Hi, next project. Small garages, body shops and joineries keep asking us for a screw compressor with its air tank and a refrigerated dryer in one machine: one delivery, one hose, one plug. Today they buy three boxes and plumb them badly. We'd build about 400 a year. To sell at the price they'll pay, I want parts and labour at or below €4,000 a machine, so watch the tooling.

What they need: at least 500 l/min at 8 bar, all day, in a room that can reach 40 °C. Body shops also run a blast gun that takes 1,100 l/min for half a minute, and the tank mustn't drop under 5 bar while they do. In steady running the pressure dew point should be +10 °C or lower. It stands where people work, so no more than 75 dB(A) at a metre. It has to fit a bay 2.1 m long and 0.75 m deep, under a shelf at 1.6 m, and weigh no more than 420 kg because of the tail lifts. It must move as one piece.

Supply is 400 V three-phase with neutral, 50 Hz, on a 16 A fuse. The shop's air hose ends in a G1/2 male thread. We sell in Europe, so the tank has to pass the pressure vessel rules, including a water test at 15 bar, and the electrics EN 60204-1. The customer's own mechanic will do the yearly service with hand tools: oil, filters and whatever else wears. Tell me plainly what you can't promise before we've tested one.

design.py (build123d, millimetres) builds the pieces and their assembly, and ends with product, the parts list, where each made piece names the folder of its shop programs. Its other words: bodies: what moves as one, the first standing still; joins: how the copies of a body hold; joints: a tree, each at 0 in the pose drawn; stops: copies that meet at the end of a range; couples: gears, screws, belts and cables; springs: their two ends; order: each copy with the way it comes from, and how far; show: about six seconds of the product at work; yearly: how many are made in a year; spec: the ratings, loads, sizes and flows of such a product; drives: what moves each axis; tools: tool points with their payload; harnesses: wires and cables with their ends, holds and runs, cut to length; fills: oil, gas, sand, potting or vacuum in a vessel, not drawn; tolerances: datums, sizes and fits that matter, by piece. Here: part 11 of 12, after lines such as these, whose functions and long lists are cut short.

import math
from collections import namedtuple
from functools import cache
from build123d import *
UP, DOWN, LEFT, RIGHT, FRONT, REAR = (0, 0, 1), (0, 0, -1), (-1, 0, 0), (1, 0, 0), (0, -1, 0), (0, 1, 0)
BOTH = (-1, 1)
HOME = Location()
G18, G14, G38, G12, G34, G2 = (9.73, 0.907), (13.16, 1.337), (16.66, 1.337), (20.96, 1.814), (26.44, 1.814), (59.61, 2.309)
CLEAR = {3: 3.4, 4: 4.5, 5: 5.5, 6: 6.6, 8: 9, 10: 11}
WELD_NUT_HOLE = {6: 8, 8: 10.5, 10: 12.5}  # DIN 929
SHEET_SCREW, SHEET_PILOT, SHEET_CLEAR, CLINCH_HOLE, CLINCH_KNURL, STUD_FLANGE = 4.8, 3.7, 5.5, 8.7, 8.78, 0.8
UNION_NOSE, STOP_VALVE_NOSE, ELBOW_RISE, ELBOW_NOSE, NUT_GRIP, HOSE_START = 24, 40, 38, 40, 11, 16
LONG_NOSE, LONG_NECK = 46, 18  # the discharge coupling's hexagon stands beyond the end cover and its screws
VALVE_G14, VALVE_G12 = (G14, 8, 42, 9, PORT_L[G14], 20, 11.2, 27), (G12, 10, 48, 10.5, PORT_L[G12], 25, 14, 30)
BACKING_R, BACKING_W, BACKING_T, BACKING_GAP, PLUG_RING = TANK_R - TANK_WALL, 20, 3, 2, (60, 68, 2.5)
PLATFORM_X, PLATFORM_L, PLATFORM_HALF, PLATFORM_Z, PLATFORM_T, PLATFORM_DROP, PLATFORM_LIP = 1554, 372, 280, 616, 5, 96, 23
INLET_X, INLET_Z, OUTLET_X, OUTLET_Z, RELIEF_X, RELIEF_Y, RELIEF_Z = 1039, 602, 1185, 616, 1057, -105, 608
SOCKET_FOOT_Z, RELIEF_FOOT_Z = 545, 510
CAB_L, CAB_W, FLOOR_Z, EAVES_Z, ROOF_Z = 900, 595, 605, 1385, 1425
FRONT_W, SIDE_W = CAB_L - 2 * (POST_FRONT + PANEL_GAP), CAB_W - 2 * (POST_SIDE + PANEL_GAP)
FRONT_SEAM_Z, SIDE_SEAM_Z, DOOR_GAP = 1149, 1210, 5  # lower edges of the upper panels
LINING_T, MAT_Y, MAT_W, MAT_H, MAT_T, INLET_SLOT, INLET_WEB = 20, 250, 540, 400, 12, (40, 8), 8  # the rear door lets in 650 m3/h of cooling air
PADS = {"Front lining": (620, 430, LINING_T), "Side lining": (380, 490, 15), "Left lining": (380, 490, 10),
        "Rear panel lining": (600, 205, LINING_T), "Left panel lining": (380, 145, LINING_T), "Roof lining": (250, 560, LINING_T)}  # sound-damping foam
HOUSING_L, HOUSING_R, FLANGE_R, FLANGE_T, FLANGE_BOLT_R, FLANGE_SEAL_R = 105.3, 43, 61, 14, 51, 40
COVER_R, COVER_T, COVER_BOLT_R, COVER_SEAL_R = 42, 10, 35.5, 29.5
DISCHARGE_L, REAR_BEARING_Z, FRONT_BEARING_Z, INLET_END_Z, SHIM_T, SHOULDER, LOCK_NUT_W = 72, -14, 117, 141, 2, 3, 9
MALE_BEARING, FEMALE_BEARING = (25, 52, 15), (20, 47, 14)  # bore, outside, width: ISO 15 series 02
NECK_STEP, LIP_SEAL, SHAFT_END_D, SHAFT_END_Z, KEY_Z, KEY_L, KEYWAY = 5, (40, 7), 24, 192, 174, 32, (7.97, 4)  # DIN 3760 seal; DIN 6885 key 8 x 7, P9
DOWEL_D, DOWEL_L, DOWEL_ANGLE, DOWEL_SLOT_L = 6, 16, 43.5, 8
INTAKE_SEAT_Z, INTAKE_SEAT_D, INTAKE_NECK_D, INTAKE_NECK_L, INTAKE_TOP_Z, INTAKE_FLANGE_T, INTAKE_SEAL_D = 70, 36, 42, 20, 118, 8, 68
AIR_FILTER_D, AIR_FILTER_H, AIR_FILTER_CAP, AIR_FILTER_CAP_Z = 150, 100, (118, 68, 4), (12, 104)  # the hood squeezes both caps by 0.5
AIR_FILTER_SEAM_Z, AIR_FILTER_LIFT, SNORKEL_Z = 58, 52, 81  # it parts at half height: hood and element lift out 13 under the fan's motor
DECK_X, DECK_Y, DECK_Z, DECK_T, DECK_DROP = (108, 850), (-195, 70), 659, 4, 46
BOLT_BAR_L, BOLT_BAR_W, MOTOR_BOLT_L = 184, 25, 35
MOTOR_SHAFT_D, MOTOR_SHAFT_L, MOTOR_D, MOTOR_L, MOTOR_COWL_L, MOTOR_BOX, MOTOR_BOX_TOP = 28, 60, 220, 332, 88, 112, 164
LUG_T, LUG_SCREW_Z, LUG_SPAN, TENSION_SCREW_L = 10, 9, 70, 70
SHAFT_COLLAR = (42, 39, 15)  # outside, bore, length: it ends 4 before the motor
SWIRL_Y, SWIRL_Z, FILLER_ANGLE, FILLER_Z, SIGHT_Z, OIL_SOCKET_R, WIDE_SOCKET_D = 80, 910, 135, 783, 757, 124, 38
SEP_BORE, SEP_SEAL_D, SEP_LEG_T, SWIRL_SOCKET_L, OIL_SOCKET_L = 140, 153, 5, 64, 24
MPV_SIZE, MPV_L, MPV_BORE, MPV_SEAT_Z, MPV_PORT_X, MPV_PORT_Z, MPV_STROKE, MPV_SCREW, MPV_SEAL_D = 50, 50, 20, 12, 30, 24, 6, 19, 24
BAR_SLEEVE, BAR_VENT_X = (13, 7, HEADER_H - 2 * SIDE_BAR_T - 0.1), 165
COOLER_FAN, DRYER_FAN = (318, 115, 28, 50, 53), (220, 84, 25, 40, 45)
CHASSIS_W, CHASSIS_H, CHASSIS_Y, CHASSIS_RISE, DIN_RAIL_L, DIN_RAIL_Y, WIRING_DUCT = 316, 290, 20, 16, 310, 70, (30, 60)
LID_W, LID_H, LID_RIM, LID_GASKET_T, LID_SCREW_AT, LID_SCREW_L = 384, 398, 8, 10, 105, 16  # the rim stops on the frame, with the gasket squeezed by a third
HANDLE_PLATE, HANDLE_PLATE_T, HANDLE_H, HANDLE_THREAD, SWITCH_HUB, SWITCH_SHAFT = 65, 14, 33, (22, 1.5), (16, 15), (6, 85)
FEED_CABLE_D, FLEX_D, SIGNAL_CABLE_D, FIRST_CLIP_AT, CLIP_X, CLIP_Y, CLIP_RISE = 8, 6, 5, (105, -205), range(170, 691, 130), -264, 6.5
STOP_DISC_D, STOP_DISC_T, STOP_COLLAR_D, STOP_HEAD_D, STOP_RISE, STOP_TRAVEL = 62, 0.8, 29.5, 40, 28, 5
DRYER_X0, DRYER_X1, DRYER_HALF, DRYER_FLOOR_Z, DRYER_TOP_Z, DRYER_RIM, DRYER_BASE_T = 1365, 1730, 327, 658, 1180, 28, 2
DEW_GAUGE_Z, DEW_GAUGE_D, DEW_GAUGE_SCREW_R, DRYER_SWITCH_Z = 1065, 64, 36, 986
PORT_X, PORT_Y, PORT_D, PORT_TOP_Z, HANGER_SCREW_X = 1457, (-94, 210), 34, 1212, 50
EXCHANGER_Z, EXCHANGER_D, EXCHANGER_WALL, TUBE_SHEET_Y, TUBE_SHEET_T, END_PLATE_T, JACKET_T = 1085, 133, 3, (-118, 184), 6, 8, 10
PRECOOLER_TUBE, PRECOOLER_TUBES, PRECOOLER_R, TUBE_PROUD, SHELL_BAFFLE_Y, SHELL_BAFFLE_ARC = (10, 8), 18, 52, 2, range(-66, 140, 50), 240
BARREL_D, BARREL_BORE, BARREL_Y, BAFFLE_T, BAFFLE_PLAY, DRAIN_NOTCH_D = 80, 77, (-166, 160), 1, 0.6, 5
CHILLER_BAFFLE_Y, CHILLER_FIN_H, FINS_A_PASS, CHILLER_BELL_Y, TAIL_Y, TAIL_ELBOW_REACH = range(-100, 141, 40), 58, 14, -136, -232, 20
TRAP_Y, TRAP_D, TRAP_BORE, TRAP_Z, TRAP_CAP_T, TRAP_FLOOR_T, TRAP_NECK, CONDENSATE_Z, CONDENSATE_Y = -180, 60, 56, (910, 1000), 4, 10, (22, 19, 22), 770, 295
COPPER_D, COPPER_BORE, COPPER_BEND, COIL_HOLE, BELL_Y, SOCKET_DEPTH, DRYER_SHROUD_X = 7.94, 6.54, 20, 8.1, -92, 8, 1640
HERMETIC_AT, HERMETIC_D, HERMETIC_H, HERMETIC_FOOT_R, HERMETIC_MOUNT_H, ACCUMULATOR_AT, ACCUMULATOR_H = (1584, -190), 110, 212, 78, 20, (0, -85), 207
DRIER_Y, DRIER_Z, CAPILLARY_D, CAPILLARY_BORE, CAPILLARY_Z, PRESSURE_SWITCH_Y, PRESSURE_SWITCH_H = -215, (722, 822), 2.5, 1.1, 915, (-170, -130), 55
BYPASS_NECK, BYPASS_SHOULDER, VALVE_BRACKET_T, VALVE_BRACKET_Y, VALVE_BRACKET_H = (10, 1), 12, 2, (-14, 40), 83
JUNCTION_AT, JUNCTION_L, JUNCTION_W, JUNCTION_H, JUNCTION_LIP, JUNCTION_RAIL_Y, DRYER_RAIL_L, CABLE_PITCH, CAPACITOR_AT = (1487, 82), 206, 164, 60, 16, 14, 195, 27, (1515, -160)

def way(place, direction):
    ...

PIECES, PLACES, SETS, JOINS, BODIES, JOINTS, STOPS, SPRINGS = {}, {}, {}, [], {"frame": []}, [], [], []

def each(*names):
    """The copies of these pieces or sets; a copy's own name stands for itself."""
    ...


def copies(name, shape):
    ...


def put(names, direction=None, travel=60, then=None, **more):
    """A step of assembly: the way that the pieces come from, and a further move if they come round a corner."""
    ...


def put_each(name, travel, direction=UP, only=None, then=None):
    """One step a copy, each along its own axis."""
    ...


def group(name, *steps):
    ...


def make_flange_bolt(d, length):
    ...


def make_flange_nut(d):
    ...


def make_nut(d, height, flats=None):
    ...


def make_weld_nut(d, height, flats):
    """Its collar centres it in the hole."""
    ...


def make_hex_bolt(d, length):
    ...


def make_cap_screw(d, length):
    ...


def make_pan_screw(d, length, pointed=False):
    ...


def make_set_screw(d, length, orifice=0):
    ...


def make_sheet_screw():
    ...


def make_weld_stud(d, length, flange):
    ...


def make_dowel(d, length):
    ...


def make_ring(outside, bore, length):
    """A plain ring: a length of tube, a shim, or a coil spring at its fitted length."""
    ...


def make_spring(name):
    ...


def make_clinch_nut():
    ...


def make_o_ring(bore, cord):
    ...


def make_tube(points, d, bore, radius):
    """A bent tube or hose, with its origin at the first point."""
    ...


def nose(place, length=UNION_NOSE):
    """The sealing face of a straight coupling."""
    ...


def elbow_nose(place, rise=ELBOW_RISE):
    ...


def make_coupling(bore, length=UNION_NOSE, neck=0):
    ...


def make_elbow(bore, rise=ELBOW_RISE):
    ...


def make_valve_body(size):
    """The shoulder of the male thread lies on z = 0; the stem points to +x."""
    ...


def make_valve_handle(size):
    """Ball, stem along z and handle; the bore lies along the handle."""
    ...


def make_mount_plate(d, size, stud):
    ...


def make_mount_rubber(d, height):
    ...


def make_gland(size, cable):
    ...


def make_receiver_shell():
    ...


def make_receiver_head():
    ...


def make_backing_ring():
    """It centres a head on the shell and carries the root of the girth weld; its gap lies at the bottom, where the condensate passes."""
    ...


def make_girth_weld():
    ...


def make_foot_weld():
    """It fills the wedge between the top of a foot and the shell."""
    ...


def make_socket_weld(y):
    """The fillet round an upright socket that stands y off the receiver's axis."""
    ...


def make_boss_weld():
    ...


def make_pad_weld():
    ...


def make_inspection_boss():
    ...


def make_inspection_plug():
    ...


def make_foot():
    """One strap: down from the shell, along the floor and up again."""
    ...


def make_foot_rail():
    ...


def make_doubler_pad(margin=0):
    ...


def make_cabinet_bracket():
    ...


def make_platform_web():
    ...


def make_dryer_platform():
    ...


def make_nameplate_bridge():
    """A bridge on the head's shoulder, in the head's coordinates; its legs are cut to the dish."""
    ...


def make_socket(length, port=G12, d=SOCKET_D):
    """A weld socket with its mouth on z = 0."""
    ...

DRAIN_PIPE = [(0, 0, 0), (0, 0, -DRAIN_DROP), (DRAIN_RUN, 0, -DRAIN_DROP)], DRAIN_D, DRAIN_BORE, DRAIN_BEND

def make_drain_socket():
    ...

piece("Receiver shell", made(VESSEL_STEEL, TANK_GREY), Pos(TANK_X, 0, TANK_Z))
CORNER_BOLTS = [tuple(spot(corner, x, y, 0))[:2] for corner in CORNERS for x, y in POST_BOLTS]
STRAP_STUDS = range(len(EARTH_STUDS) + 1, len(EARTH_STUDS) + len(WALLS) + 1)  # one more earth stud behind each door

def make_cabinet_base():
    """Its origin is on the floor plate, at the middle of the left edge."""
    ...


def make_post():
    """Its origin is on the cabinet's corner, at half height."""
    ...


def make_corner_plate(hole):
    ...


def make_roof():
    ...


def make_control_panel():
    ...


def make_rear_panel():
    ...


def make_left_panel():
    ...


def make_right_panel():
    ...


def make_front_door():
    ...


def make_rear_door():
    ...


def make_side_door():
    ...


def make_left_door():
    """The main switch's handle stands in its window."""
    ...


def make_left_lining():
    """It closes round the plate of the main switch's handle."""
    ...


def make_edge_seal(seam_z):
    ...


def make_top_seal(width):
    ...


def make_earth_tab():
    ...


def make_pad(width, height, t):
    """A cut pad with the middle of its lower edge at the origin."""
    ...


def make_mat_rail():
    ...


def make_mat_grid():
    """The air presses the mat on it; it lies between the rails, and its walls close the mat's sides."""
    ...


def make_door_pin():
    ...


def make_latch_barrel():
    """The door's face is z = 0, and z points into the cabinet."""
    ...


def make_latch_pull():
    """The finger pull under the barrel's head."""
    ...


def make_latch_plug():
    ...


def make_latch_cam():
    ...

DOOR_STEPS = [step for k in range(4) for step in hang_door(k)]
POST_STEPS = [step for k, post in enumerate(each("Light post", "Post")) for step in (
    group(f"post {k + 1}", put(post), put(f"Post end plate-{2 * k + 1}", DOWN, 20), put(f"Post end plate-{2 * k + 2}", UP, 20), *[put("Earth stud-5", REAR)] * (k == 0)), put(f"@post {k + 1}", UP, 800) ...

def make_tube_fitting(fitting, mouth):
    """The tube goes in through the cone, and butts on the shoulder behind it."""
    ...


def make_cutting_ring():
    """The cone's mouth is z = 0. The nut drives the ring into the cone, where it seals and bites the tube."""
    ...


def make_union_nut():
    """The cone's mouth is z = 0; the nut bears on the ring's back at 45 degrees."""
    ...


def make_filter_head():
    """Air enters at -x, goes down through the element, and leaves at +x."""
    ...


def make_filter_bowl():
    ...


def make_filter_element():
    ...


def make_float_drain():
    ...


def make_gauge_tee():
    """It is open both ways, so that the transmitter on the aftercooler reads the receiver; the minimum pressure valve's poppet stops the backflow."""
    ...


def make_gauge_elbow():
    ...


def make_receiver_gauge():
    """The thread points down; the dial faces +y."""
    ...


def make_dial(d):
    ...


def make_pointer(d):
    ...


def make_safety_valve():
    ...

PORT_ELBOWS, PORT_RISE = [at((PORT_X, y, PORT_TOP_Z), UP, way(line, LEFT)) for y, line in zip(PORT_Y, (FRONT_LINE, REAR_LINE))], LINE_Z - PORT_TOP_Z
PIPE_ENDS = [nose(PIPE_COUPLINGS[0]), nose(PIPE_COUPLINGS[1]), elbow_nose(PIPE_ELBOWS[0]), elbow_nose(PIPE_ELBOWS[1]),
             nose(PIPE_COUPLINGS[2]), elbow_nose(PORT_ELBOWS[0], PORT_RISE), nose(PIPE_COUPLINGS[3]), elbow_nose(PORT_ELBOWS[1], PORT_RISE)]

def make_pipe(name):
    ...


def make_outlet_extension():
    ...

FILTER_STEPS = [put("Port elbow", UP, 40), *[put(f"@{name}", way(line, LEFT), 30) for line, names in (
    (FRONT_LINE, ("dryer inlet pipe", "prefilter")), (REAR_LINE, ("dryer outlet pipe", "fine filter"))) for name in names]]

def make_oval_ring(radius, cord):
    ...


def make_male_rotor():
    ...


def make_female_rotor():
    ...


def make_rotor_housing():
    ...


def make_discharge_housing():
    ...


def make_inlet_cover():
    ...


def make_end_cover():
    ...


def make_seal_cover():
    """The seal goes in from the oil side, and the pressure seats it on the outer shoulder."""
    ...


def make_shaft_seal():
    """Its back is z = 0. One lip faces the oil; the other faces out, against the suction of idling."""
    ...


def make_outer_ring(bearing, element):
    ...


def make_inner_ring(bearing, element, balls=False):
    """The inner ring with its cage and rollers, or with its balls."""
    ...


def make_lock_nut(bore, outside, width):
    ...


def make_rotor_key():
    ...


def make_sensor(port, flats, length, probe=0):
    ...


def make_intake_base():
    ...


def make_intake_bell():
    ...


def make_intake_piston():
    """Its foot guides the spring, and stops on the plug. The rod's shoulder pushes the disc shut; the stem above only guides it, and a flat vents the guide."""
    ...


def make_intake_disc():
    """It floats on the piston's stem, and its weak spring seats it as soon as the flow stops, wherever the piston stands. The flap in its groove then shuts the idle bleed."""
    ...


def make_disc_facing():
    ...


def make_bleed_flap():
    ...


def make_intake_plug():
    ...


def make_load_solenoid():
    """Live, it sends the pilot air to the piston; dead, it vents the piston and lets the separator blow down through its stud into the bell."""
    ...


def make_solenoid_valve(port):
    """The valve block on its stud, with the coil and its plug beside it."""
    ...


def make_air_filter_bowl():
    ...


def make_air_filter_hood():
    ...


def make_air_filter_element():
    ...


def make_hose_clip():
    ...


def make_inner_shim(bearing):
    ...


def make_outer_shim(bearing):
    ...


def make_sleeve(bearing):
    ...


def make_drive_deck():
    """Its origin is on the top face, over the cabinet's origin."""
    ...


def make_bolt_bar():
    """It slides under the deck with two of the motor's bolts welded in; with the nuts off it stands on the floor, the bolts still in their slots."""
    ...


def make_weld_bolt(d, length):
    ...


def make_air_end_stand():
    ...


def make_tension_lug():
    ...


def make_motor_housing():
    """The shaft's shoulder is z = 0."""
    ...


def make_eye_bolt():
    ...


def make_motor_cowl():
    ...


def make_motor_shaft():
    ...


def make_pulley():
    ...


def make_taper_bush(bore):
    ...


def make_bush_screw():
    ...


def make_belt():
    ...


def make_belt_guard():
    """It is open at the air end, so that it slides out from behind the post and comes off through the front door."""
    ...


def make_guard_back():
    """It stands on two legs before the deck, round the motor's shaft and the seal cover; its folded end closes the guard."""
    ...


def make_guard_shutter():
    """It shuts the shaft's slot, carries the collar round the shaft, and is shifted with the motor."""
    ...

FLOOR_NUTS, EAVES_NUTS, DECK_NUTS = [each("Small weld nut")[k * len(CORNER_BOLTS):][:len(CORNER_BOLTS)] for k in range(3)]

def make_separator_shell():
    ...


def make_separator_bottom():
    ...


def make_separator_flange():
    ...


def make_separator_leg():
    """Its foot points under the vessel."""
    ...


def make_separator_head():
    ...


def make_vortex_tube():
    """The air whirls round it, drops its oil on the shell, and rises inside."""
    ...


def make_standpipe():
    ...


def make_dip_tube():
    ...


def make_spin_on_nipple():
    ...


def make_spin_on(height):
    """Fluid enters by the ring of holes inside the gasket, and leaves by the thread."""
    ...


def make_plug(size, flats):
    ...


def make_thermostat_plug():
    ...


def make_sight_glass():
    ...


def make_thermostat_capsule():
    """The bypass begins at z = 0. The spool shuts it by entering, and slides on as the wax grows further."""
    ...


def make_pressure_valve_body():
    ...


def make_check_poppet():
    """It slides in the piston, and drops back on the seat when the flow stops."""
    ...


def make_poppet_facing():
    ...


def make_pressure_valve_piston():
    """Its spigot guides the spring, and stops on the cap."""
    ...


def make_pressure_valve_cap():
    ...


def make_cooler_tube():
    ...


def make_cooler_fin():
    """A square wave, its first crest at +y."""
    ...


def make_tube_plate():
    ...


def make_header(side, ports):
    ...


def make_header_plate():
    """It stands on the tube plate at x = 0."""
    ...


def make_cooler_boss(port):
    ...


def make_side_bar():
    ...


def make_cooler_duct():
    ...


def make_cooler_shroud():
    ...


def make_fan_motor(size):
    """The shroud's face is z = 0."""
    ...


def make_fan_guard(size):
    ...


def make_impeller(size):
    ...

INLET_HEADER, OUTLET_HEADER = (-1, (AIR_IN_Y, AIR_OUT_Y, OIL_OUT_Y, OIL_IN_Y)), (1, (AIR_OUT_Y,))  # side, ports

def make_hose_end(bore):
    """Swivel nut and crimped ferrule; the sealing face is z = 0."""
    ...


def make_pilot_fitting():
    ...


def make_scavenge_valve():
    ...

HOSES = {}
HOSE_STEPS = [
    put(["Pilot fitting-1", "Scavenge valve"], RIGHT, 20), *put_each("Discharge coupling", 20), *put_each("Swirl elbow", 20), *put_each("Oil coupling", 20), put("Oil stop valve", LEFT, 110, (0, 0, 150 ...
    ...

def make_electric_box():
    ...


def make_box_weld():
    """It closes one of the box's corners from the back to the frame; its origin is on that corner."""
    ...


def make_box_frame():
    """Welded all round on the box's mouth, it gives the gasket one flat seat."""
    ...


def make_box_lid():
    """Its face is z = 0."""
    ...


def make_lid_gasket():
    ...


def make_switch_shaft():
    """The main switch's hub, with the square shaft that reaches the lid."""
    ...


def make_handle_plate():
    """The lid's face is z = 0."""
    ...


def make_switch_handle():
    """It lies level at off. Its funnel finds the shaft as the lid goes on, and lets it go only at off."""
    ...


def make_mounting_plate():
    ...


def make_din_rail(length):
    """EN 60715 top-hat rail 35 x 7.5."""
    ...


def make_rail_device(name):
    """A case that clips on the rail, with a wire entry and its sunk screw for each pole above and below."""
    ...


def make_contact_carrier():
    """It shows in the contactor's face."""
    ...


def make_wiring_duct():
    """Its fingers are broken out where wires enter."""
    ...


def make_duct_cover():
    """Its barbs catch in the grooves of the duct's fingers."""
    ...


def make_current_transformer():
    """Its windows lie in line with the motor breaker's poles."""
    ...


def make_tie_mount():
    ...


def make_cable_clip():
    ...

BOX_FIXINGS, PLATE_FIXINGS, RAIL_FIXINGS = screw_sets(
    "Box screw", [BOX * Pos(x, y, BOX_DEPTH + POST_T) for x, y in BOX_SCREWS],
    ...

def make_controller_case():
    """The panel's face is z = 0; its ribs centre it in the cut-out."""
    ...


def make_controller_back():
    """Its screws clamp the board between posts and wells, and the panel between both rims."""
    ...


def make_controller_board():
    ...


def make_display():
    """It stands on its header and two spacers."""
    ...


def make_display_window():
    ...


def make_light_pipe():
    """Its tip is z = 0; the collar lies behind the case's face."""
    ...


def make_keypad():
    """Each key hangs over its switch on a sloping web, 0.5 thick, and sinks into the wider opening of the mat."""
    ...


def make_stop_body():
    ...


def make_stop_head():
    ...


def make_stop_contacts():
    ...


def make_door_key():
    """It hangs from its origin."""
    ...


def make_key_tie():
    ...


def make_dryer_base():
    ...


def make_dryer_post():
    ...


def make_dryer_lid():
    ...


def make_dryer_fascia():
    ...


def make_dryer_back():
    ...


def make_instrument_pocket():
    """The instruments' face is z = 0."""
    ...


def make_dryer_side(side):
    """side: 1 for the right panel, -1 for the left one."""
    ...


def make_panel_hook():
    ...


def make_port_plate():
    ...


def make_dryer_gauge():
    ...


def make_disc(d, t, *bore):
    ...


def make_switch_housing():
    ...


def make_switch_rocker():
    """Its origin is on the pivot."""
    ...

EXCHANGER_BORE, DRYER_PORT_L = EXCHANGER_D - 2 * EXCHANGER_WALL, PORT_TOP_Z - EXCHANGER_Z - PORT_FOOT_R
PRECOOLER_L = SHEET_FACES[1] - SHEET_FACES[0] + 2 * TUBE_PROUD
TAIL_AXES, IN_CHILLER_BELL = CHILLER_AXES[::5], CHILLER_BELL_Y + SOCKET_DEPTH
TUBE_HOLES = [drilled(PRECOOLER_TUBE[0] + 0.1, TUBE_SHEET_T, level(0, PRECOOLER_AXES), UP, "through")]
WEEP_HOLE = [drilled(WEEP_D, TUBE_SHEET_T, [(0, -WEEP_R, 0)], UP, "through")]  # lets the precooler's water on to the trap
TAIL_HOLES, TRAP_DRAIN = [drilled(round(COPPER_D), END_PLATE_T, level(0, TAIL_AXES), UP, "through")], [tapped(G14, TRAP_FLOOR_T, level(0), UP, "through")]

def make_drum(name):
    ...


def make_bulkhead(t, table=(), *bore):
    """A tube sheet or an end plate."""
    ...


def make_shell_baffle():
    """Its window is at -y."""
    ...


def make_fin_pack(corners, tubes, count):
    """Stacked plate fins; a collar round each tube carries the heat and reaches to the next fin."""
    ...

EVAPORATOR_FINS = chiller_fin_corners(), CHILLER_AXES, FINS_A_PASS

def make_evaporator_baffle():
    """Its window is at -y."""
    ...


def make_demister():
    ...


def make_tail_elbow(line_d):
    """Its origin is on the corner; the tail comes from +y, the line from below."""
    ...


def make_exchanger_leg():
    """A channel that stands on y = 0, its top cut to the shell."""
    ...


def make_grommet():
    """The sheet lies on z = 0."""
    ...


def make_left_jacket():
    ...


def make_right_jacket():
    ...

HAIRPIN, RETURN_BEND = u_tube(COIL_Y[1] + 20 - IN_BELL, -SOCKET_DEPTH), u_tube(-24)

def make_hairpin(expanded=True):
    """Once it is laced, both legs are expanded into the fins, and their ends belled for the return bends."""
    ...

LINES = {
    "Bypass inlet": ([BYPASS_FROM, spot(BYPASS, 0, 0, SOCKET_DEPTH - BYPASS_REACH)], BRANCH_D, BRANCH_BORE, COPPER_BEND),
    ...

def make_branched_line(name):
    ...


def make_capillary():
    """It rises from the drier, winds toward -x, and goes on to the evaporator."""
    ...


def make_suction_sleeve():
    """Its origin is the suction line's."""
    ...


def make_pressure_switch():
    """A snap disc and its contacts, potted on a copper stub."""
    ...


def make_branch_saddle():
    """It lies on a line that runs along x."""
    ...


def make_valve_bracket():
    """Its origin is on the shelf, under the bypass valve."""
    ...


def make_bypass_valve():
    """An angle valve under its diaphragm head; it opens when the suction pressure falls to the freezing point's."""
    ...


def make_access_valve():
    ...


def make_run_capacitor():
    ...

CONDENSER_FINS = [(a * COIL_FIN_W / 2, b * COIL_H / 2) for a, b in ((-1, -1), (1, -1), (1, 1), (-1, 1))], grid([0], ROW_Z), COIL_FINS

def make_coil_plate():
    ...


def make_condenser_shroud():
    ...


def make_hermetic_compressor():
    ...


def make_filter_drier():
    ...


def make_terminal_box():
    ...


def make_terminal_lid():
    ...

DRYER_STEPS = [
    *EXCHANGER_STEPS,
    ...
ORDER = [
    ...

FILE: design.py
    group("compressor", put("Cabinet base"), *[put(nut, DOWN, 40, (math.copysign(20, CAB_L / 2 - x), math.copysign(90, -y), -60)) for nut, (x, y) in zip(FLOOR_NUTS, CORNER_BOLTS)],
          put(["Base weld nut", "Earth stud-3", *[f"Earth stud-{n}" for n in STRAP_STUDS]], UP), put(["Small gland-4", "Cable clip", *[f"Earth nut-{n}" for n in STRAP_STUDS]], UP),
          put(["Power gland-3", each("Small gland nut")[3]], DOWN), put(each("Power gland nut")[2], UP),
          put(["Deck mount plate", "Deck mount rubber"], UP), put(each("Deck mount nut")[:4], DOWN, 100), put("@drive", UP, 100), *put_each("Pilot fitting", 20, only=(2, 3, 4, 5)), put([*each("Deck mount nut")[4:], "Earth nut-4"], UP),
          put(["Drive tie mount-1", "Drive tie mount-2"], REAR, 5, (150, 0, 0)), put("Drive tie mount-3", RIGHT),
          put("@separator", REAR, 250), *[put(bolt, UP, 50, (-130 * s, 200, 0)) for bolt, s in zip(each("Separator foot bolt"), BOTH)], put("Separator foot nut", DOWN, 100), put("@separator head", UP, 300), put("Separator head bolt", UP, 220),
          put("@pressure valve", FRONT, 20), put("Pressure valve screw", FRONT, 85, (0, 0, 250)), put("Air elbow-1", UP, 20), put(["Separator element", "Oil filter"], UP, 80), put("Safety valve-2", RIGHT, 30),
          *POST_STEPS[1::2], put("Post bolt", UP, 30), put("Belt guard", LEFT, 28, (0, -150, 0)), put(each("Guard bolt")[4:], FRONT, 120),
          put("Post tie mount", REAR, 30, (-150, 0, 0)), put("@electric box", RIGHT, 8, (0, 0, 700)), put(BOX_FIXINGS, LEFT), put("Earth nut-3", UP, 30, (-90, 0, 0)),
          put("@roof", UP, 300), *[put(bolt, DOWN, 200, (math.copysign(70, CAB_L / 2 - x), math.copysign(70, -y), 0)) for bolt, (x, y) in zip(each("Eaves bolt"), CORNER_BOLTS)],
          put("Earth nut-5", REAR), *HOSE_STEPS, put("@control panel", FRONT), put("@rear panel", REAR), put("Right panel", RIGHT), put("@left panel", LEFT),
          *[put(screw, way(place, UP), 20, (math.copysign(40, CAB_L / 2 - place.position.X) * (k < 8), math.copysign(40, -place.position.Y) * (k >= 8), (1100 if k < 8 else 1170) - place.position.Z))
            for k, (screw, place) in enumerate(zip(each("Panel screw"), PLACES["Panel screw"]))],
          put(["Air filter element", "Air filter seal"], UP, AIR_FILTER_LIFT, (-50, -300, 0)), put("Air filter hood", UP, AIR_FILTER_LIFT, (-50, -300, 0)),  # through the front door, as at a service
          put("Pipe coupling-1", RIGHT), put("@delivery pipe", RIGHT)),
    put("@compressor", UP, 150), *put_each("Cabinet bolt", 110),
    *DRYER_STEPS, group("dryer with filters", put("@dryer"), *FILTER_STEPS), put("@riser pipe", way(PIPE_ENDS[2], UP), 30),
    put("@dryer with filters", UP, 100), *put_each("Dryer mount nut", 30, only=(5, 6), then=(-90, 0, 0)), *put_each("Dryer mount nut", 30, only=(7, 8)),
    put("@box lid", LEFT), put("Box lid screw", LEFT), *DOOR_STEPS, *put_each("Door key", 50), put("Key tie", in_place="tied"),
]


if __name__ == "__main__":
    assembly = Compound(children=[
        *copies("Receiver shell", make_receiver_shell()),  # Receiver shell
        *copies("Receiver head", make_receiver_head()),  # Receiver head
        *copies("Backing ring", make_backing_ring()),  # Backing ring
        *copies("Girth weld", make_girth_weld()),  # Girth weld
        *copies("Foot weld", make_foot_weld()),  # Foot weld
        *copies("Boss weld", make_boss_weld()),  # Boss weld
        *copies("Socket weld", make_socket_weld(0)),  # Socket weld
        *copies("Relief socket weld", make_socket_weld(RELIEF_Y)),  # Relief socket weld
        *copies("Doubler weld", make_pad_weld()),  # Doubler weld
        *copies("Inspection boss", make_inspection_boss()),  # Inspection boss
        *copies("Inspection plug", make_inspection_plug()),  # Inspection plug
        *copies("Inspection plug ring", make_ring(PLUG_RING[1], PLUG_RING[0], PLUG_RING[2])),  # Inspection plug ring
        *copies("Foot", make_foot()),  # Foot
        *copies("Foot rail", make_foot_rail()),  # Foot rail
        *copies("Doubler pad", make_doubler_pad()),  # Doubler pad
        *copies("Cabinet bracket", make_cabinet_bracket()),  # Cabinet bracket
        *copies("Platform web", make_platform_web()),  # Platform web
        *copies("Dryer platform", make_dryer_platform()),  # Dryer platform
        *copies("Nameplate bridge", make_nameplate_bridge()),  # Nameplate bridge
        *copies("Inlet socket", make_socket(INLET_Z - SOCKET_FOOT_Z)),  # Inlet socket
        *copies("Outlet socket", make_socket(OUTLET_Z - SOCKET_FOOT_Z)),  # Outlet socket
        *copies("Relief socket", make_socket(RELIEF_Z - RELIEF_FOOT_Z)),  # Relief socket
        *copies("Drain pipe", make_tube(*DRAIN_PIPE)),  # Drain pipe
        *copies("Drain socket", make_drain_socket()),  # Drain socket
        *copies("Receiver drain body", make_valve_body(VALVE_G14)),  # Receiver drain body
        *copies("Receiver drain handle", make_valve_handle(VALVE_G14)),  # Receiver drain handle
        *copies("Cabinet base", make_cabinet_base()),  # Cabinet base
        *copies("Base weld nut", make_weld_nut(10, 8, 17)),  # Base weld nut
        *copies("Cabinet bolt", make_flange_bolt(10, 20)),  # Cabinet bolt
        *copies("Light post", make_post()),  # Light post
        *copies("Post", make_post()),  # Post
        *copies("Post end plate", make_corner_plate(CLEAR[6])),  # Post end plate
        *copies("Flange bolt", make_flange_bolt(6, 12)),  # Flange bolt
        *copies("Roof", make_roof()),  # Roof
        *copies("Roof corner plate", make_corner_plate(WELD_NUT_HOLE[6])),  # Roof corner plate
        *copies("Control panel", make_control_panel()),  # Control panel
        *copies("Rear panel", make_rear_panel()),  # Rear panel
        *copies("Right panel", make_right_panel()),  # Right panel
        *copies("Left panel", make_left_panel()),  # Left panel
        *copies("Tapping screw", make_sheet_screw()),  # Tapping screw
        *copies("Front door", make_front_door()),  # Front door
        *copies("Rear door", make_rear_door()),  # Rear door
        *copies("Side door", make_side_door()),  # Side door
        *copies("Left door", make_left_door()),  # Left door
        *copies("Front lining", make_pad(*PADS["Front lining"])),  # Front lining
        *copies("Side lining", make_pad(*PADS["Side lining"])),  # Side lining
        *copies("Left lining", make_left_lining()),  # Left lining
        *copies("Rear panel lining", make_pad(*PADS["Rear panel lining"])),  # Rear panel lining
        *copies("Left panel lining", make_pad(*PADS["Left panel lining"])),  # Left panel lining
        *copies("Roof lining", make_pad(*PADS["Roof lining"])),  # Roof lining
        *copies("Mat rail", make_mat_rail()),  # Mat rail
        *copies("Inlet mat", make_pad(MAT_W, MAT_H, MAT_T)),  # Inlet mat
        *copies("Mat grid", make_mat_grid()),  # Mat grid
        *copies("Grid stud", make_weld_stud(6, 12, 7.5)),  # Grid stud
        *copies("Grid nut", make_flange_nut(6)),  # Grid nut
        *copies("Door pin", make_door_pin()),  # Door pin
        *copies("Wide door edge seal", make_edge_seal(FRONT_SEAM_Z)),  # Wide door edge seal
        *copies("Wide door top seal", make_top_seal(FRONT_W)),  # Wide door top seal
        *copies("Side door edge seal", make_edge_seal(SIDE_SEAM_Z)),  # Side door edge seal
        *copies("Side door top seal", make_top_seal(SIDE_W)),  # Side door top seal
        *copies("Earth tab", make_earth_tab()),  # Earth tab
        *copies("Latch barrel", make_latch_barrel()),  # Latch barrel
        *copies("Latch pull", make_latch_pull()),  # Latch pull
        *copies("Latch plug", make_latch_plug()),  # Latch plug
        *copies("Latch cam", make_latch_cam()),  # Latch cam
        *copies("Latch nut", make_nut(19, 4, 22)),  # Latch nut
        *copies("Delivery pipe", make_pipe("Delivery pipe")),  # Delivery pipe
        *copies("Riser pipe", make_pipe("Riser pipe")),  # Riser pipe
        *copies("Dryer inlet pipe", make_pipe("Dryer inlet pipe")),  # Dryer inlet pipe
        *copies("Dryer outlet pipe", make_pipe("Dryer outlet pipe")),  # Dryer outlet pipe
        *copies("Pipe coupling", make_tube_fitting(make_coupling(12), nose(HOME))),  # Pipe coupling
        *copies("Pipe elbow", make_tube_fitting(make_elbow(12), elbow_nose(HOME))),  # Pipe elbow
        *copies("Port elbow", make_tube_fitting(make_elbow(12, PORT_RISE), elbow_nose(HOME, PORT_RISE))),  # Port elbow
        *copies("Union nut", make_union_nut()),  # Union nut
        *copies("Cutting ring", make_cutting_ring()),  # Cutting ring
        *copies("Filter head", make_filter_head()),  # Filter head
        *copies("Filter bowl", make_filter_bowl()),  # Filter bowl
        *copies("Bowl O-ring", make_o_ring(68, 2)),  # Bowl O-ring
        *copies("Prefilter element", make_filter_element()),  # Prefilter element
        *copies("Fine filter element", make_filter_element()),  # Fine filter element
        *copies("Float drain", make_float_drain()),  # Float drain
        *copies("Gauge tee", make_gauge_tee()),  # Gauge tee
        *copies("Gauge elbow", make_gauge_elbow()),  # Gauge elbow
        *copies("Receiver gauge", make_receiver_gauge()),  # Receiver gauge
        *copies("Receiver gauge dial", make_dial(46.8)),  # Receiver gauge dial
        *copies("Receiver gauge pointer", make_pointer(46.8)),  # Receiver gauge pointer
        *copies("Receiver gauge glass", make_disc(47, 1)),  # Receiver gauge glass
        *copies("Safety valve", make_safety_valve()),  # Safety valve
        *copies("Receiver valve body", make_valve_body(VALVE_G12)),  # Receiver valve body
        *copies("Receiver valve handle", make_valve_handle(VALVE_G12)),  # Receiver valve handle
        *copies("Outlet valve body", make_valve_body(VALVE_G12)),  # Outlet valve body
        *copies("Outlet valve handle", make_valve_handle(VALVE_G12)),  # Outlet valve handle
        *copies("Prefilter drain body", make_valve_body(VALVE_G14)),  # Prefilter drain body
        *copies("Prefilter drain handle", make_valve_handle(VALVE_G14)),  # Prefilter drain handle
        *copies("Fine filter drain body", make_valve_body(VALVE_G14)),  # Fine filter drain body
        *copies("Fine filter drain handle", make_valve_handle(VALVE_G14)),  # Fine filter drain handle
        *copies("Outlet extension", make_outlet_extension()),  # Outlet extension
        *copies("Rotor housing", make_rotor_housing()),  # Rotor housing
        *copies("Discharge housing", make_discharge_housing()),  # Discharge housing
        *copies("Inlet cover", make_inlet_cover()),  # Inlet cover
        *copies("End cover", make_end_cover()),  # End cover
        *copies("Seal cover", make_seal_cover()),  # Seal cover
        *copies("Housing dowel", make_dowel(DOWEL_D, DOWEL_L)),  # Housing dowel
        *copies("Housing O-ring", make_oval_ring(FLANGE_SEAL_R, 2.5)),  # Housing O-ring
        *copies("Gallery O-ring", make_o_ring(6, 2)),  # Gallery O-ring
        *copies("Gallery jet", make_set_screw(6, 6, 0.8)),  # Gallery jet
        *copies("Gallery plug", make_set_screw(5, 5)),  # Gallery plug
        *copies("Cover O-ring", make_oval_ring(COVER_SEAL_R, 2)),  # Cover O-ring
        *copies("Housing screw", make_cap_screw(8, 25)),  # Housing screw
        *copies("Cover screw", make_cap_screw(6, 20)),  # Cover screw
        *copies("Shaft seal", make_shaft_seal()),  # Shaft seal
        *copies("Rotor key", make_rotor_key()),  # Rotor key
        *copies("Male rotor", make_male_rotor()),  # Male rotor
        *copies("Male roller outer", make_outer_ring(MALE_BEARING, 6.8)),  # Male roller outer
        *copies("Male thrust outer", make_outer_ring(MALE_BEARING, 8)),  # Male thrust outer
        *copies("Male outer shim", make_outer_shim(MALE_BEARING)),  # Male outer shim
        *copies("Male roller inner", make_inner_ring(MALE_BEARING, 6.8)),  # Male roller inner
        *copies("Male thrust inner", make_inner_ring(MALE_BEARING, 8, balls=True)),  # Male thrust inner
        *copies("Male inner shim", make_inner_shim(MALE_BEARING)),  # Male inner shim
        *copies("Male sleeve", make_sleeve(MALE_BEARING)),  # Male sleeve
        *copies("Male lock nut", make_lock_nut(25, 38, LOCK_NUT_W)),  # Male lock nut
        *copies("Female rotor", make_female_rotor()),  # Female rotor
        *copies("Female roller outer", make_outer_ring(FEMALE_BEARING, 6.8)),  # Female roller outer
        *copies("Female thrust outer", make_outer_ring(FEMALE_BEARING, 8)),  # Female thrust outer
        *copies("Female outer shim", make_outer_shim(FEMALE_BEARING)),  # Female outer shim
        *copies("Female roller inner", make_inner_ring(FEMALE_BEARING, 6.8)),  # Female roller inner
        *copies("Female thrust inner", make_inner_ring(FEMALE_BEARING, 8, balls=True)),  # Female thrust inner
        *copies("Female inner shim", make_inner_shim(FEMALE_BEARING)),  # Female inner shim
        *copies("Female sleeve", make_sleeve(FEMALE_BEARING)),  # Female sleeve
        *copies("Female lock nut", make_lock_nut(20, 32, LOCK_NUT_W)),  # Female lock nut
        *copies("Discharge sensor", make_sensor(G18, 14, 34, 18)),  # Discharge sensor
        *copies("Intake base", make_intake_base()),  # Intake base
        *copies("Intake bell", make_intake_bell()),  # Intake bell
        *copies("Intake O-ring", make_o_ring(INTAKE_SEAL_D - 2, 2)),  # Intake O-ring
        *copies("Intake piston", make_intake_piston()),  # Intake piston
        *copies("Intake piston ring", make_o_ring(23.5, 2)),  # Intake piston ring
        *copies("Intake rod ring", make_o_ring(9.5, 2)),  # Intake rod ring
        *copies("Intake disc", make_intake_disc()),  # Intake disc
        *copies("Disc facing", make_disc_facing()),  # Disc facing
        *copies("Bleed flap", make_bleed_flap()),  # Bleed flap
        *copies("Intake plug", make_intake_plug()),  # Intake plug
        *copies("Intake plug ring", make_ring(36, 30.2, 2)),  # Intake plug ring
        *copies("Intake screw", make_cap_screw(6, 70)),  # Intake screw
        *copies("Load solenoid", make_load_solenoid()),  # Load solenoid
        *copies("Air filter bowl", make_air_filter_bowl()),  # Air filter bowl
        *copies("Air filter element", make_air_filter_element()),  # Air filter element
        *copies("Air filter seal", make_ring(*AIR_FILTER_CAP)),  # Air filter seal
        *copies("Air filter hood", make_air_filter_hood()),  # Air filter hood
        *copies("Hose clip", make_hose_clip()),  # Hose clip
        *copies("Intake spring", make_spring("Intake spring")),  # Intake spring
        *copies("Intake check spring", make_spring("Intake check spring")),  # Intake check spring
        *copies("Drive deck", make_drive_deck()),  # Drive deck
        *copies("Air end stand", make_air_end_stand()),  # Air end stand
        *copies("Stand bolt", make_flange_bolt(10, 25)),  # Stand bolt
        *copies("Stand nut", make_weld_nut(10, 8, 17)),  # Stand nut
        *copies("Tension lug", make_tension_lug()),  # Tension lug
        *copies("Tension screw", make_hex_bolt(8, TENSION_SCREW_L)),  # Tension screw
        *copies("Small weld nut", make_weld_nut(6, 5, 11)),  # Small weld nut
        *copies("Tension nut", make_nut(8, 6.8)),  # Tension nut
        *copies("Deck mount plate", make_mount_plate(50, 10, 28)),  # Deck mount plate
        *copies("Deck mount rubber", make_mount_rubber(50, DECK_Z - DECK_T - FLOOR_Z)),  # Deck mount rubber
        *copies("Deck mount nut", make_flange_nut(10)),  # Deck mount nut
        *copies("Motor housing", make_motor_housing()),  # Motor housing
        *copies("Motor eye", make_eye_bolt()),  # Motor eye
        *copies("Motor cowl", make_motor_cowl()),  # Motor cowl
        *copies("Motor shaft", make_motor_shaft()),  # Motor shaft
        *copies("Bolt bar", make_bolt_bar()),  # Bolt bar
        *copies("Motor bolt", make_weld_bolt(10, MOTOR_BOLT_L)),  # Motor bolt
        *copies("Motor nut", make_flange_nut(10)),  # Motor nut
        *copies("Air end bolt", make_flange_bolt(10, 20)),  # Air end bolt
        *copies("Pulley", make_pulley()),  # Pulley
        *copies("Motor bush", make_taper_bush(MOTOR_SHAFT_D)),  # Motor bush
        *copies("Rotor bush", make_taper_bush(SHAFT_END_D)),  # Rotor bush
        *copies("Bush screw", make_bush_screw()),  # Bush screw
        *copies("Belt", make_belt()),  # Belt
        *copies("Belt guard", make_belt_guard()),  # Belt guard
        *copies("Guard back", make_guard_back()),  # Guard back
        *copies("Drive tie mount", make_tie_mount()),  # Drive tie mount
        *copies("Guard shutter", make_guard_shutter()),  # Guard shutter
        *copies("Guard collar", make_ring(*SHAFT_COLLAR)),  # Guard collar
        *copies("Guard nut", make_clinch_nut()),  # Guard nut
        *copies("Separator shell", make_separator_shell()),  # Separator shell
        *copies("Separator bottom", make_separator_bottom()),  # Separator bottom
        *copies("Separator flange", make_separator_flange()),  # Separator flange
        *copies("Separator leg", make_separator_leg()),  # Separator leg
        *copies("Separator foot bolt", make_flange_bolt(8, 20)),  # Separator foot bolt
        *copies("Separator foot nut", make_flange_nut(8)),  # Separator foot nut
        *copies("Swirl socket", make_socket(SWIRL_SOCKET_L, G34, WIDE_SOCKET_D)),  # Swirl socket
        *copies("Oil socket", make_socket(OIL_SOCKET_L, G34, WIDE_SOCKET_D)),  # Oil socket
        *copies("Filler plug", make_plug(G34[0], 32)),  # Filler plug
        *copies("Sight glass", make_sight_glass()),  # Sight glass
        *copies("Oil drain body", make_valve_body(VALVE_G14)),  # Oil drain body
        *copies("Oil drain handle", make_valve_handle(VALVE_G14)),  # Oil drain handle
        *copies("Separator O-ring", make_o_ring(150, 3)),  # Separator O-ring
        *copies("Separator head", make_separator_head()),  # Separator head
        *copies("Vortex tube", make_vortex_tube()),  # Vortex tube
        *copies("Standpipe", make_standpipe()),  # Standpipe
        *copies("Separator head bolt", make_flange_bolt(10, 30)),  # Separator head bolt
        *copies("Dip tube", make_dip_tube()),  # Dip tube
        *copies("Spin-on nipple", make_spin_on_nipple()),  # Spin-on nipple
        *copies("Separator element", make_spin_on(110)),  # Separator element
        *copies("Oil filter", make_spin_on(93)),  # Oil filter
        *copies("Thermostat plug", make_thermostat_plug()),  # Thermostat plug
        *copies("Thermostat plug ring", make_ring(27, 22.2, 1.5)),  # Thermostat plug ring
        *copies("Thermostat pin", make_dowel(4, 30)),  # Thermostat pin
        *copies("Thermostat capsule", make_thermostat_capsule()),  # Thermostat capsule
        *copies("Thermostat spring", make_spring("Thermostat spring")),  # Thermostat spring
        *copies("Pressure valve body", make_pressure_valve_body()),  # Pressure valve body
        *copies("Pressure valve O-ring", make_o_ring(MPV_SEAL_D - 2, 2)),  # Pressure valve O-ring
        *copies("Pressure valve screw", make_cap_screw(5, 60)),  # Pressure valve screw
        *copies("Check poppet", make_check_poppet()),  # Check poppet
        *copies("Poppet facing", make_poppet_facing()),  # Poppet facing
        *copies("Check spring", make_spring("Check spring")),  # Check spring
        *copies("Pressure valve piston", make_pressure_valve_piston()),  # Pressure valve piston
        *copies("Pressure valve ring", make_o_ring(16.5, 2)),  # Pressure valve ring
        *copies("Pressure valve cap", make_pressure_valve_cap()),  # Pressure valve cap
        *copies("Pressure cap ring", make_ring(36, 30.2, 2)),  # Pressure cap ring
        *copies("Pressure valve spring", make_spring("Pressure valve spring")),  # Pressure valve spring
        *copies("Cooler tube", make_cooler_tube()),  # Cooler tube
        *copies("Cooler fin", make_cooler_fin()),  # Cooler fin
        *copies("Inlet header", make_header(*INLET_HEADER)),  # Inlet header
        *copies("Outlet header", make_header(*OUTLET_HEADER)),  # Outlet header
        *copies("Tube plate", make_tube_plate()),  # Tube plate
        *copies("Header plate", make_header_plate()),  # Header plate
        *copies("Side bar", make_side_bar()),  # Side bar
        *copies("Bar sleeve", make_ring(*BAR_SLEEVE)),  # Bar sleeve
        *copies("Air boss", make_cooler_boss(G12)),  # Air boss
        *copies("Oil boss", make_cooler_boss(G38)),  # Oil boss
        *copies("Sensor boss", make_cooler_boss(G14)),  # Sensor boss
        *copies("Pressure sensor", make_sensor(G14, 22, 62)),  # Pressure sensor
        *copies("Cooler duct", make_cooler_duct()),  # Cooler duct
        *copies("Duct nut", make_clinch_nut()),  # Duct nut
        *copies("Cooler shroud", make_cooler_shroud()),  # Cooler shroud
        *copies("Cooler bolt", make_flange_bolt(6, 70)),  # Cooler bolt
        *copies("Cooler fan motor", make_fan_motor(COOLER_FAN)),  # Cooler fan motor
        *copies("Cooler fan guard", make_fan_guard(COOLER_FAN)),  # Cooler fan guard
        *copies("Cooler fan impeller", make_impeller(COOLER_FAN)),  # Cooler fan impeller
        *copies("Discharge coupling", make_coupling(19, LONG_NOSE, LONG_NECK)),  # Discharge coupling
        *copies("Swirl elbow", make_elbow(19)),  # Swirl elbow
        *copies("Air elbow", make_elbow(12)),  # Air elbow
        *copies("Oil coupling", make_coupling(10)),  # Oil coupling
        *copies("Oil stop valve", make_coupling(10, STOP_VALVE_NOSE)),  # Oil stop valve
        *copies("Pilot fitting", make_pilot_fitting()),  # Pilot fitting
        *copies("Scavenge valve", make_scavenge_valve()),  # Scavenge valve
        *copies("Discharge hose", make_tube(*HOSES["Discharge hose"])),  # Discharge hose
        *copies("Discharge hose end", make_hose_end(19)),  # Discharge hose end
        *copies("Air hose", make_tube(*HOSES["Air hose"])),  # Air hose
        *copies("Air hose end", make_hose_end(12)),  # Air hose end
        *copies("Hot oil hose", make_tube(*HOSES["Hot oil hose"])),  # Hot oil hose
        *copies("Hot oil hose end", make_hose_end(10)),  # Hot oil hose end
        *copies("Cool oil hose", make_tube(*HOSES["Cool oil hose"])),  # Cool oil hose
        *copies("Cool oil hose end", make_hose_end(10)),  # Cool oil hose end
        *copies("Feed hose", make_tube(*HOSES["Feed hose"])),  # Feed hose
        *copies("Feed hose end", make_hose_end(10)),  # Feed hose end
        *copies("Electric box", make_electric_box()),  # Electric box
        *copies("Box weld", make_box_weld()),  # Box weld
        *copies("Box frame", make_box_frame()),  # Box frame
        *copies("Box lid", make_box_lid()),  # Box lid
        *copies("Lid gasket", make_lid_gasket()),  # Lid gasket
        *copies("Box lid screw", make_pan_screw(SHEET_SCREW, LID_SCREW_L, True)),  # Box lid screw
        *copies("Mounting plate", make_mounting_plate()),  # Mounting plate
        *copies("Device rail", make_din_rail(DIN_RAIL_L)),  # Device rail
        *copies("Wiring duct", make_wiring_duct()),  # Wiring duct
        *copies("Duct cover", make_duct_cover()),  # Duct cover
        *copies("Current transformer", make_current_transformer()),  # Current transformer
        *copies("Earth stud", make_weld_stud(6, 16, 13)),  # Earth stud
        *copies("Earth nut", make_flange_nut(6)),  # Earth nut
        *copies("Power gland", make_gland(20, 12)),  # Power gland
        *copies("M20 gland nut", make_nut(20, 5, 26)),  # M20 gland nut
        *copies("Small gland", make_gland(16, 8)),  # Small gland
        *copies("M16 gland nut", make_nut(16, 5, 22)),  # M16 gland nut
        *copies("Signal gland", make_gland(12, SIGNAL_CABLE_D)),  # Signal gland
        *copies("M12 gland nut", make_nut(12, 5, 17)),  # M12 gland nut
        *copies("Cable clip", make_cable_clip()),  # Cable clip
        *copies("Post tie mount", make_tie_mount()),  # Post tie mount
        *copies("Motor breaker", make_rail_device("Motor breaker")),  # Motor breaker
        *copies("Branch breaker", make_rail_device("Branch breaker")),  # Branch breaker
        *copies("Fuse holder", make_rail_device("Fuse holder")),  # Fuse holder
        *copies("Control transformer", make_rail_device("Control transformer")),  # Control transformer
        *copies("Overload relay", make_rail_device("Overload relay")),  # Overload relay
        *copies("Terminal", make_rail_device("Terminal")),  # Terminal
        *copies("Earth terminal", make_rail_device("Earth terminal")),  # Earth terminal
        *copies("Contactor", make_rail_device("Contactor")),  # Contactor
        *copies("Contact carrier", make_contact_carrier()),  # Contact carrier
        *copies("Dryer contactor", make_rail_device("Dryer contactor")),  # Dryer contactor
        *copies("Main switch", make_rail_device("Main switch")),  # Main switch
        *copies("Main switch shaft", make_switch_shaft()),  # Main switch shaft
        *copies("Main switch plate", make_handle_plate()),  # Main switch plate
        *copies("Main switch nut", make_nut(HANDLE_THREAD[0], 5, 27)),  # Main switch nut
        *copies("Main switch handle", make_switch_handle()),  # Main switch handle
        *copies("Phase monitor", make_rail_device("Phase monitor")),  # Phase monitor
        *copies("Controller case", make_controller_case()),  # Controller case
        *copies("Controller back", make_controller_back()),  # Controller back
        *copies("Controller board", make_controller_board()),  # Controller board
        *copies("Display", make_display()),  # Display
        *copies("Display window", make_display_window()),  # Display window
        *copies("Keypad", make_keypad()),  # Keypad
        *copies("Light pipe", make_light_pipe()),  # Light pipe
        *copies("Controller screw", make_pan_screw(2.9, 13, True)),  # Controller screw
        *copies("Stop disc", make_ring(STOP_DISC_D, 22.3, STOP_DISC_T)),  # Stop disc

        *copies("Stop body", make_stop_body()),  # Stop body
        *copies("Stop head", make_stop_head()),  # Stop head
        *copies("Stop nut", make_ring(29, 22, 6)),  # Stop nut
        *copies("Stop contacts", make_stop_contacts()),  # Stop contacts
        *copies("Door key", make_door_key()),  # Door key
        *copies("Key tie", make_key_tie()),  # Key tie
        *copies("Panel tie mount", make_tie_mount()),  # Panel tie mount
        *copies("Dryer base", make_dryer_base()),  # Dryer base
        *copies("Dryer mount plate", make_mount_plate(40, 8, 23)),  # Dryer mount plate
        *copies("Dryer mount rubber", make_mount_rubber(40, DRYER_FLOOR_Z - DRYER_BASE_T - PLATFORM_Z)),  # Dryer mount rubber
        *copies("Dryer mount nut", make_flange_nut(8)),  # Dryer mount nut
        *copies("Dryer post", make_dryer_post()),  # Dryer post
        *copies("Dryer lid", make_dryer_lid()),  # Dryer lid
        *copies("Dryer fascia", make_dryer_fascia()),  # Dryer fascia
        *copies("Dryer back", make_dryer_back()),  # Dryer back
        *copies("Instrument pocket", make_instrument_pocket()),  # Instrument pocket
        *copies("Dryer right side", make_dryer_side(1)),  # Dryer right side
        *copies("Dryer left side", make_dryer_side(-1)),  # Dryer left side
        *copies("Panel hook", make_panel_hook()),  # Panel hook
        *copies("Port plate", make_port_plate()),  # Port plate
        *copies("Dryer gauge", make_dryer_gauge()),  # Dryer gauge
        *copies("Dryer gauge dial", make_dial(DEW_GAUGE_D - 6.2)),  # Dryer gauge dial
        *copies("Dryer gauge pointer", make_pointer(DEW_GAUGE_D - 6.2)),  # Dryer gauge pointer
        *copies("Dryer gauge glass", make_disc(DEW_GAUGE_D - 6, 1.2)),  # Dryer gauge glass
        *copies("Gauge screw", make_pan_screw(2.9, 9.5, True)),  # Gauge screw
        *copies("Switch housing", make_switch_housing()),  # Switch housing
        *copies("Switch rocker", make_switch_rocker()),  # Switch rocker
        *copies("Dryer gland", make_gland(16, 8)),  # Dryer gland
        *copies("Exchanger shell", make_drum("Exchanger shell")),  # Exchanger shell
        *copies("Water room", make_drum("Water room")),  # Water room
        *copies("Dry room", make_drum("Dry room")),  # Dry room
        *copies("Front tube sheet", make_bulkhead(TUBE_SHEET_T, TUBE_HOLES + WEEP_HOLE, BARREL_D + 0.2)),  # Front tube sheet
        *copies("Rear tube sheet", make_bulkhead(TUBE_SHEET_T, TUBE_HOLES)),  # Rear tube sheet
        *copies("Front end plate", make_bulkhead(END_PLATE_T, TAIL_HOLES)),  # Front end plate
        *copies("Rear end plate", make_bulkhead(END_PLATE_T)),  # Rear end plate
        *copies("Precooler tube", make_ring(*PRECOOLER_TUBE, PRECOOLER_L)),  # Precooler tube
        *copies("Shell baffle", make_shell_baffle()),  # Shell baffle
        *copies("Evaporator barrel", make_ring(BARREL_D, BARREL_BORE, BARREL_Y[1] - BARREL_Y[0])),  # Evaporator barrel
        *copies("Evaporator fin pack", make_fin_pack(*EVAPORATOR_FINS)),  # Evaporator fin pack
        *copies("Evaporator baffle", make_evaporator_baffle()),  # Evaporator baffle
        *copies("Evaporator hairpin", make_hairpin()),  # Evaporator hairpin
        *copies("Evaporator bend", make_tube(*RETURN_BEND)),  # Evaporator bend
        *copies("Evaporator tail", make_ring(COPPER_D, COPPER_BORE, IN_CHILLER_BELL - TAIL_Y)),  # Evaporator tail
        *copies("Capillary elbow", make_tail_elbow(CAPILLARY_D)),  # Capillary elbow
        *copies("Suction elbow", make_tail_elbow(COPPER_D)),  # Suction elbow
        *copies("Demister", make_demister()),  # Demister
        *copies("Exchanger leg", make_exchanger_leg()),  # Exchanger leg
        *copies("Leg nut", make_flange_nut(6)),  # Leg nut
        *copies("Leg grommet", make_grommet()),  # Leg grommet
        *copies("Leg tie mount", make_tie_mount()),  # Leg tie mount
        *copies("Left jacket", make_left_jacket()),  # Left jacket
        *copies("Right jacket", make_right_jacket()),  # Right jacket
        *copies("Dryer port", make_socket(DRYER_PORT_L, G12, PORT_D)),  # Dryer port
        *copies("Trap shell", make_ring(TRAP_D, TRAP_BORE, TRAP_Z[1] - TRAP_Z[0])),  # Trap shell
        *copies("Trap top", make_disc(TRAP_D, TRAP_CAP_T, TRAP_NECK[0] + 0.2)),  # Trap top
        *copies("Trap bottom", make_disc(TRAP_D, TRAP_FLOOR_T, G14[0])),  # Trap bottom
        *copies("Trap riser", make_ring(*TRAP_NECK)),  # Trap riser
        *copies("Trap valve body", make_valve_body(VALVE_G14)),  # Trap valve body
        *copies("Trap valve handle", make_valve_handle(VALVE_G14)),  # Trap valve handle
        *copies("Timed drain", make_solenoid_valve(G14)),  # Timed drain
        *copies("Drain fitting", make_pilot_fitting()),  # Drain fitting
        *copies("Drain gland", make_gland(12, 6)),  # Drain gland
        *copies("Bypass valve", make_bypass_valve()),  # Bypass valve
        *copies("Valve bracket", make_valve_bracket()),  # Valve bracket
        *copies("Bypass nut", make_nut(BYPASS_NECK[0], 4, 14)),  # Bypass nut
        *copies("Branch saddle", make_branch_saddle()),  # Branch saddle
        *copies("Access valve", make_access_valve()),  # Access valve
        *copies("High pressure switch", make_pressure_switch()),  # High pressure switch
        *copies("Fan pressure switch", make_pressure_switch()),  # Fan pressure switch
        *copies("Run capacitor", make_run_capacitor()),  # Run capacitor
        *copies("Capacitor nut", make_weld_nut(8, 6.5, 14)),  # Capacitor nut
        *copies("Bypass inlet", make_tube(*LINES["Bypass inlet"])),  # Bypass inlet
        *copies("Bypass line", make_tube(*LINES["Bypass line"])),  # Bypass line
        *copies("Condenser fin pack", make_fin_pack(*CONDENSER_FINS)),  # Condenser fin pack
        *copies("Hairpin", make_hairpin()),  # Hairpin
        *copies("Return bend", make_tube(*RETURN_BEND)),  # Return bend
        *copies("Coil plate", make_coil_plate()),  # Coil plate
        *copies("Condenser shroud", make_condenser_shroud()),  # Condenser shroud
        *copies("Shroud tie mount", make_tie_mount()),  # Shroud tie mount
        *copies("Hermetic compressor", make_hermetic_compressor()),  # Hermetic compressor
        *copies("Hermetic mount plate", make_mount_plate(25, 6, 18)),  # Hermetic mount plate
        *copies("Hermetic mount rubber", make_mount_rubber(25, HERMETIC_MOUNT_H)),  # Hermetic mount rubber
        *copies("Hermetic mount nut", make_flange_nut(6)),  # Hermetic mount nut
        *copies("Filter drier", make_filter_drier()),  # Filter drier
        *copies("Hot gas line", make_branched_line("Hot gas line")),  # Hot gas line
        *copies("Liquid line", make_branched_line("Liquid line")),  # Liquid line
        *copies("Capillary", make_capillary()),  # Capillary
        *copies("Suction line", make_branched_line("Suction line")),  # Suction line
        *copies("Suction sleeve", make_suction_sleeve()),  # Suction sleeve
        *copies("Terminal box", make_terminal_box()),  # Terminal box
        *copies("Terminal lid", make_terminal_lid()),  # Terminal lid
        *copies("Cable gland", make_gland(16, FEED_CABLE_D)),  # Cable gland
        *copies("Flex gland", make_gland(12, FLEX_D)),  # Flex gland
        *copies("Dryer earth stud", make_weld_stud(6, 16, 7.5)),  # Dryer earth stud
        *copies("Dryer earth nut", make_flange_nut(6)),  # Dryer earth nut
        *copies("Dryer rail", make_din_rail(DRYER_RAIL_L)),  # Dryer rail
        *copies("Condenser fan motor", make_fan_motor(DRYER_FAN)),  # Condenser fan motor
        *copies("Condenser fan guard", make_fan_guard(DRYER_FAN)),  # Condenser fan guard
        *copies("Condenser fan impeller", make_impeller(DRYER_FAN)),  # Condenser fan impeller
    ])
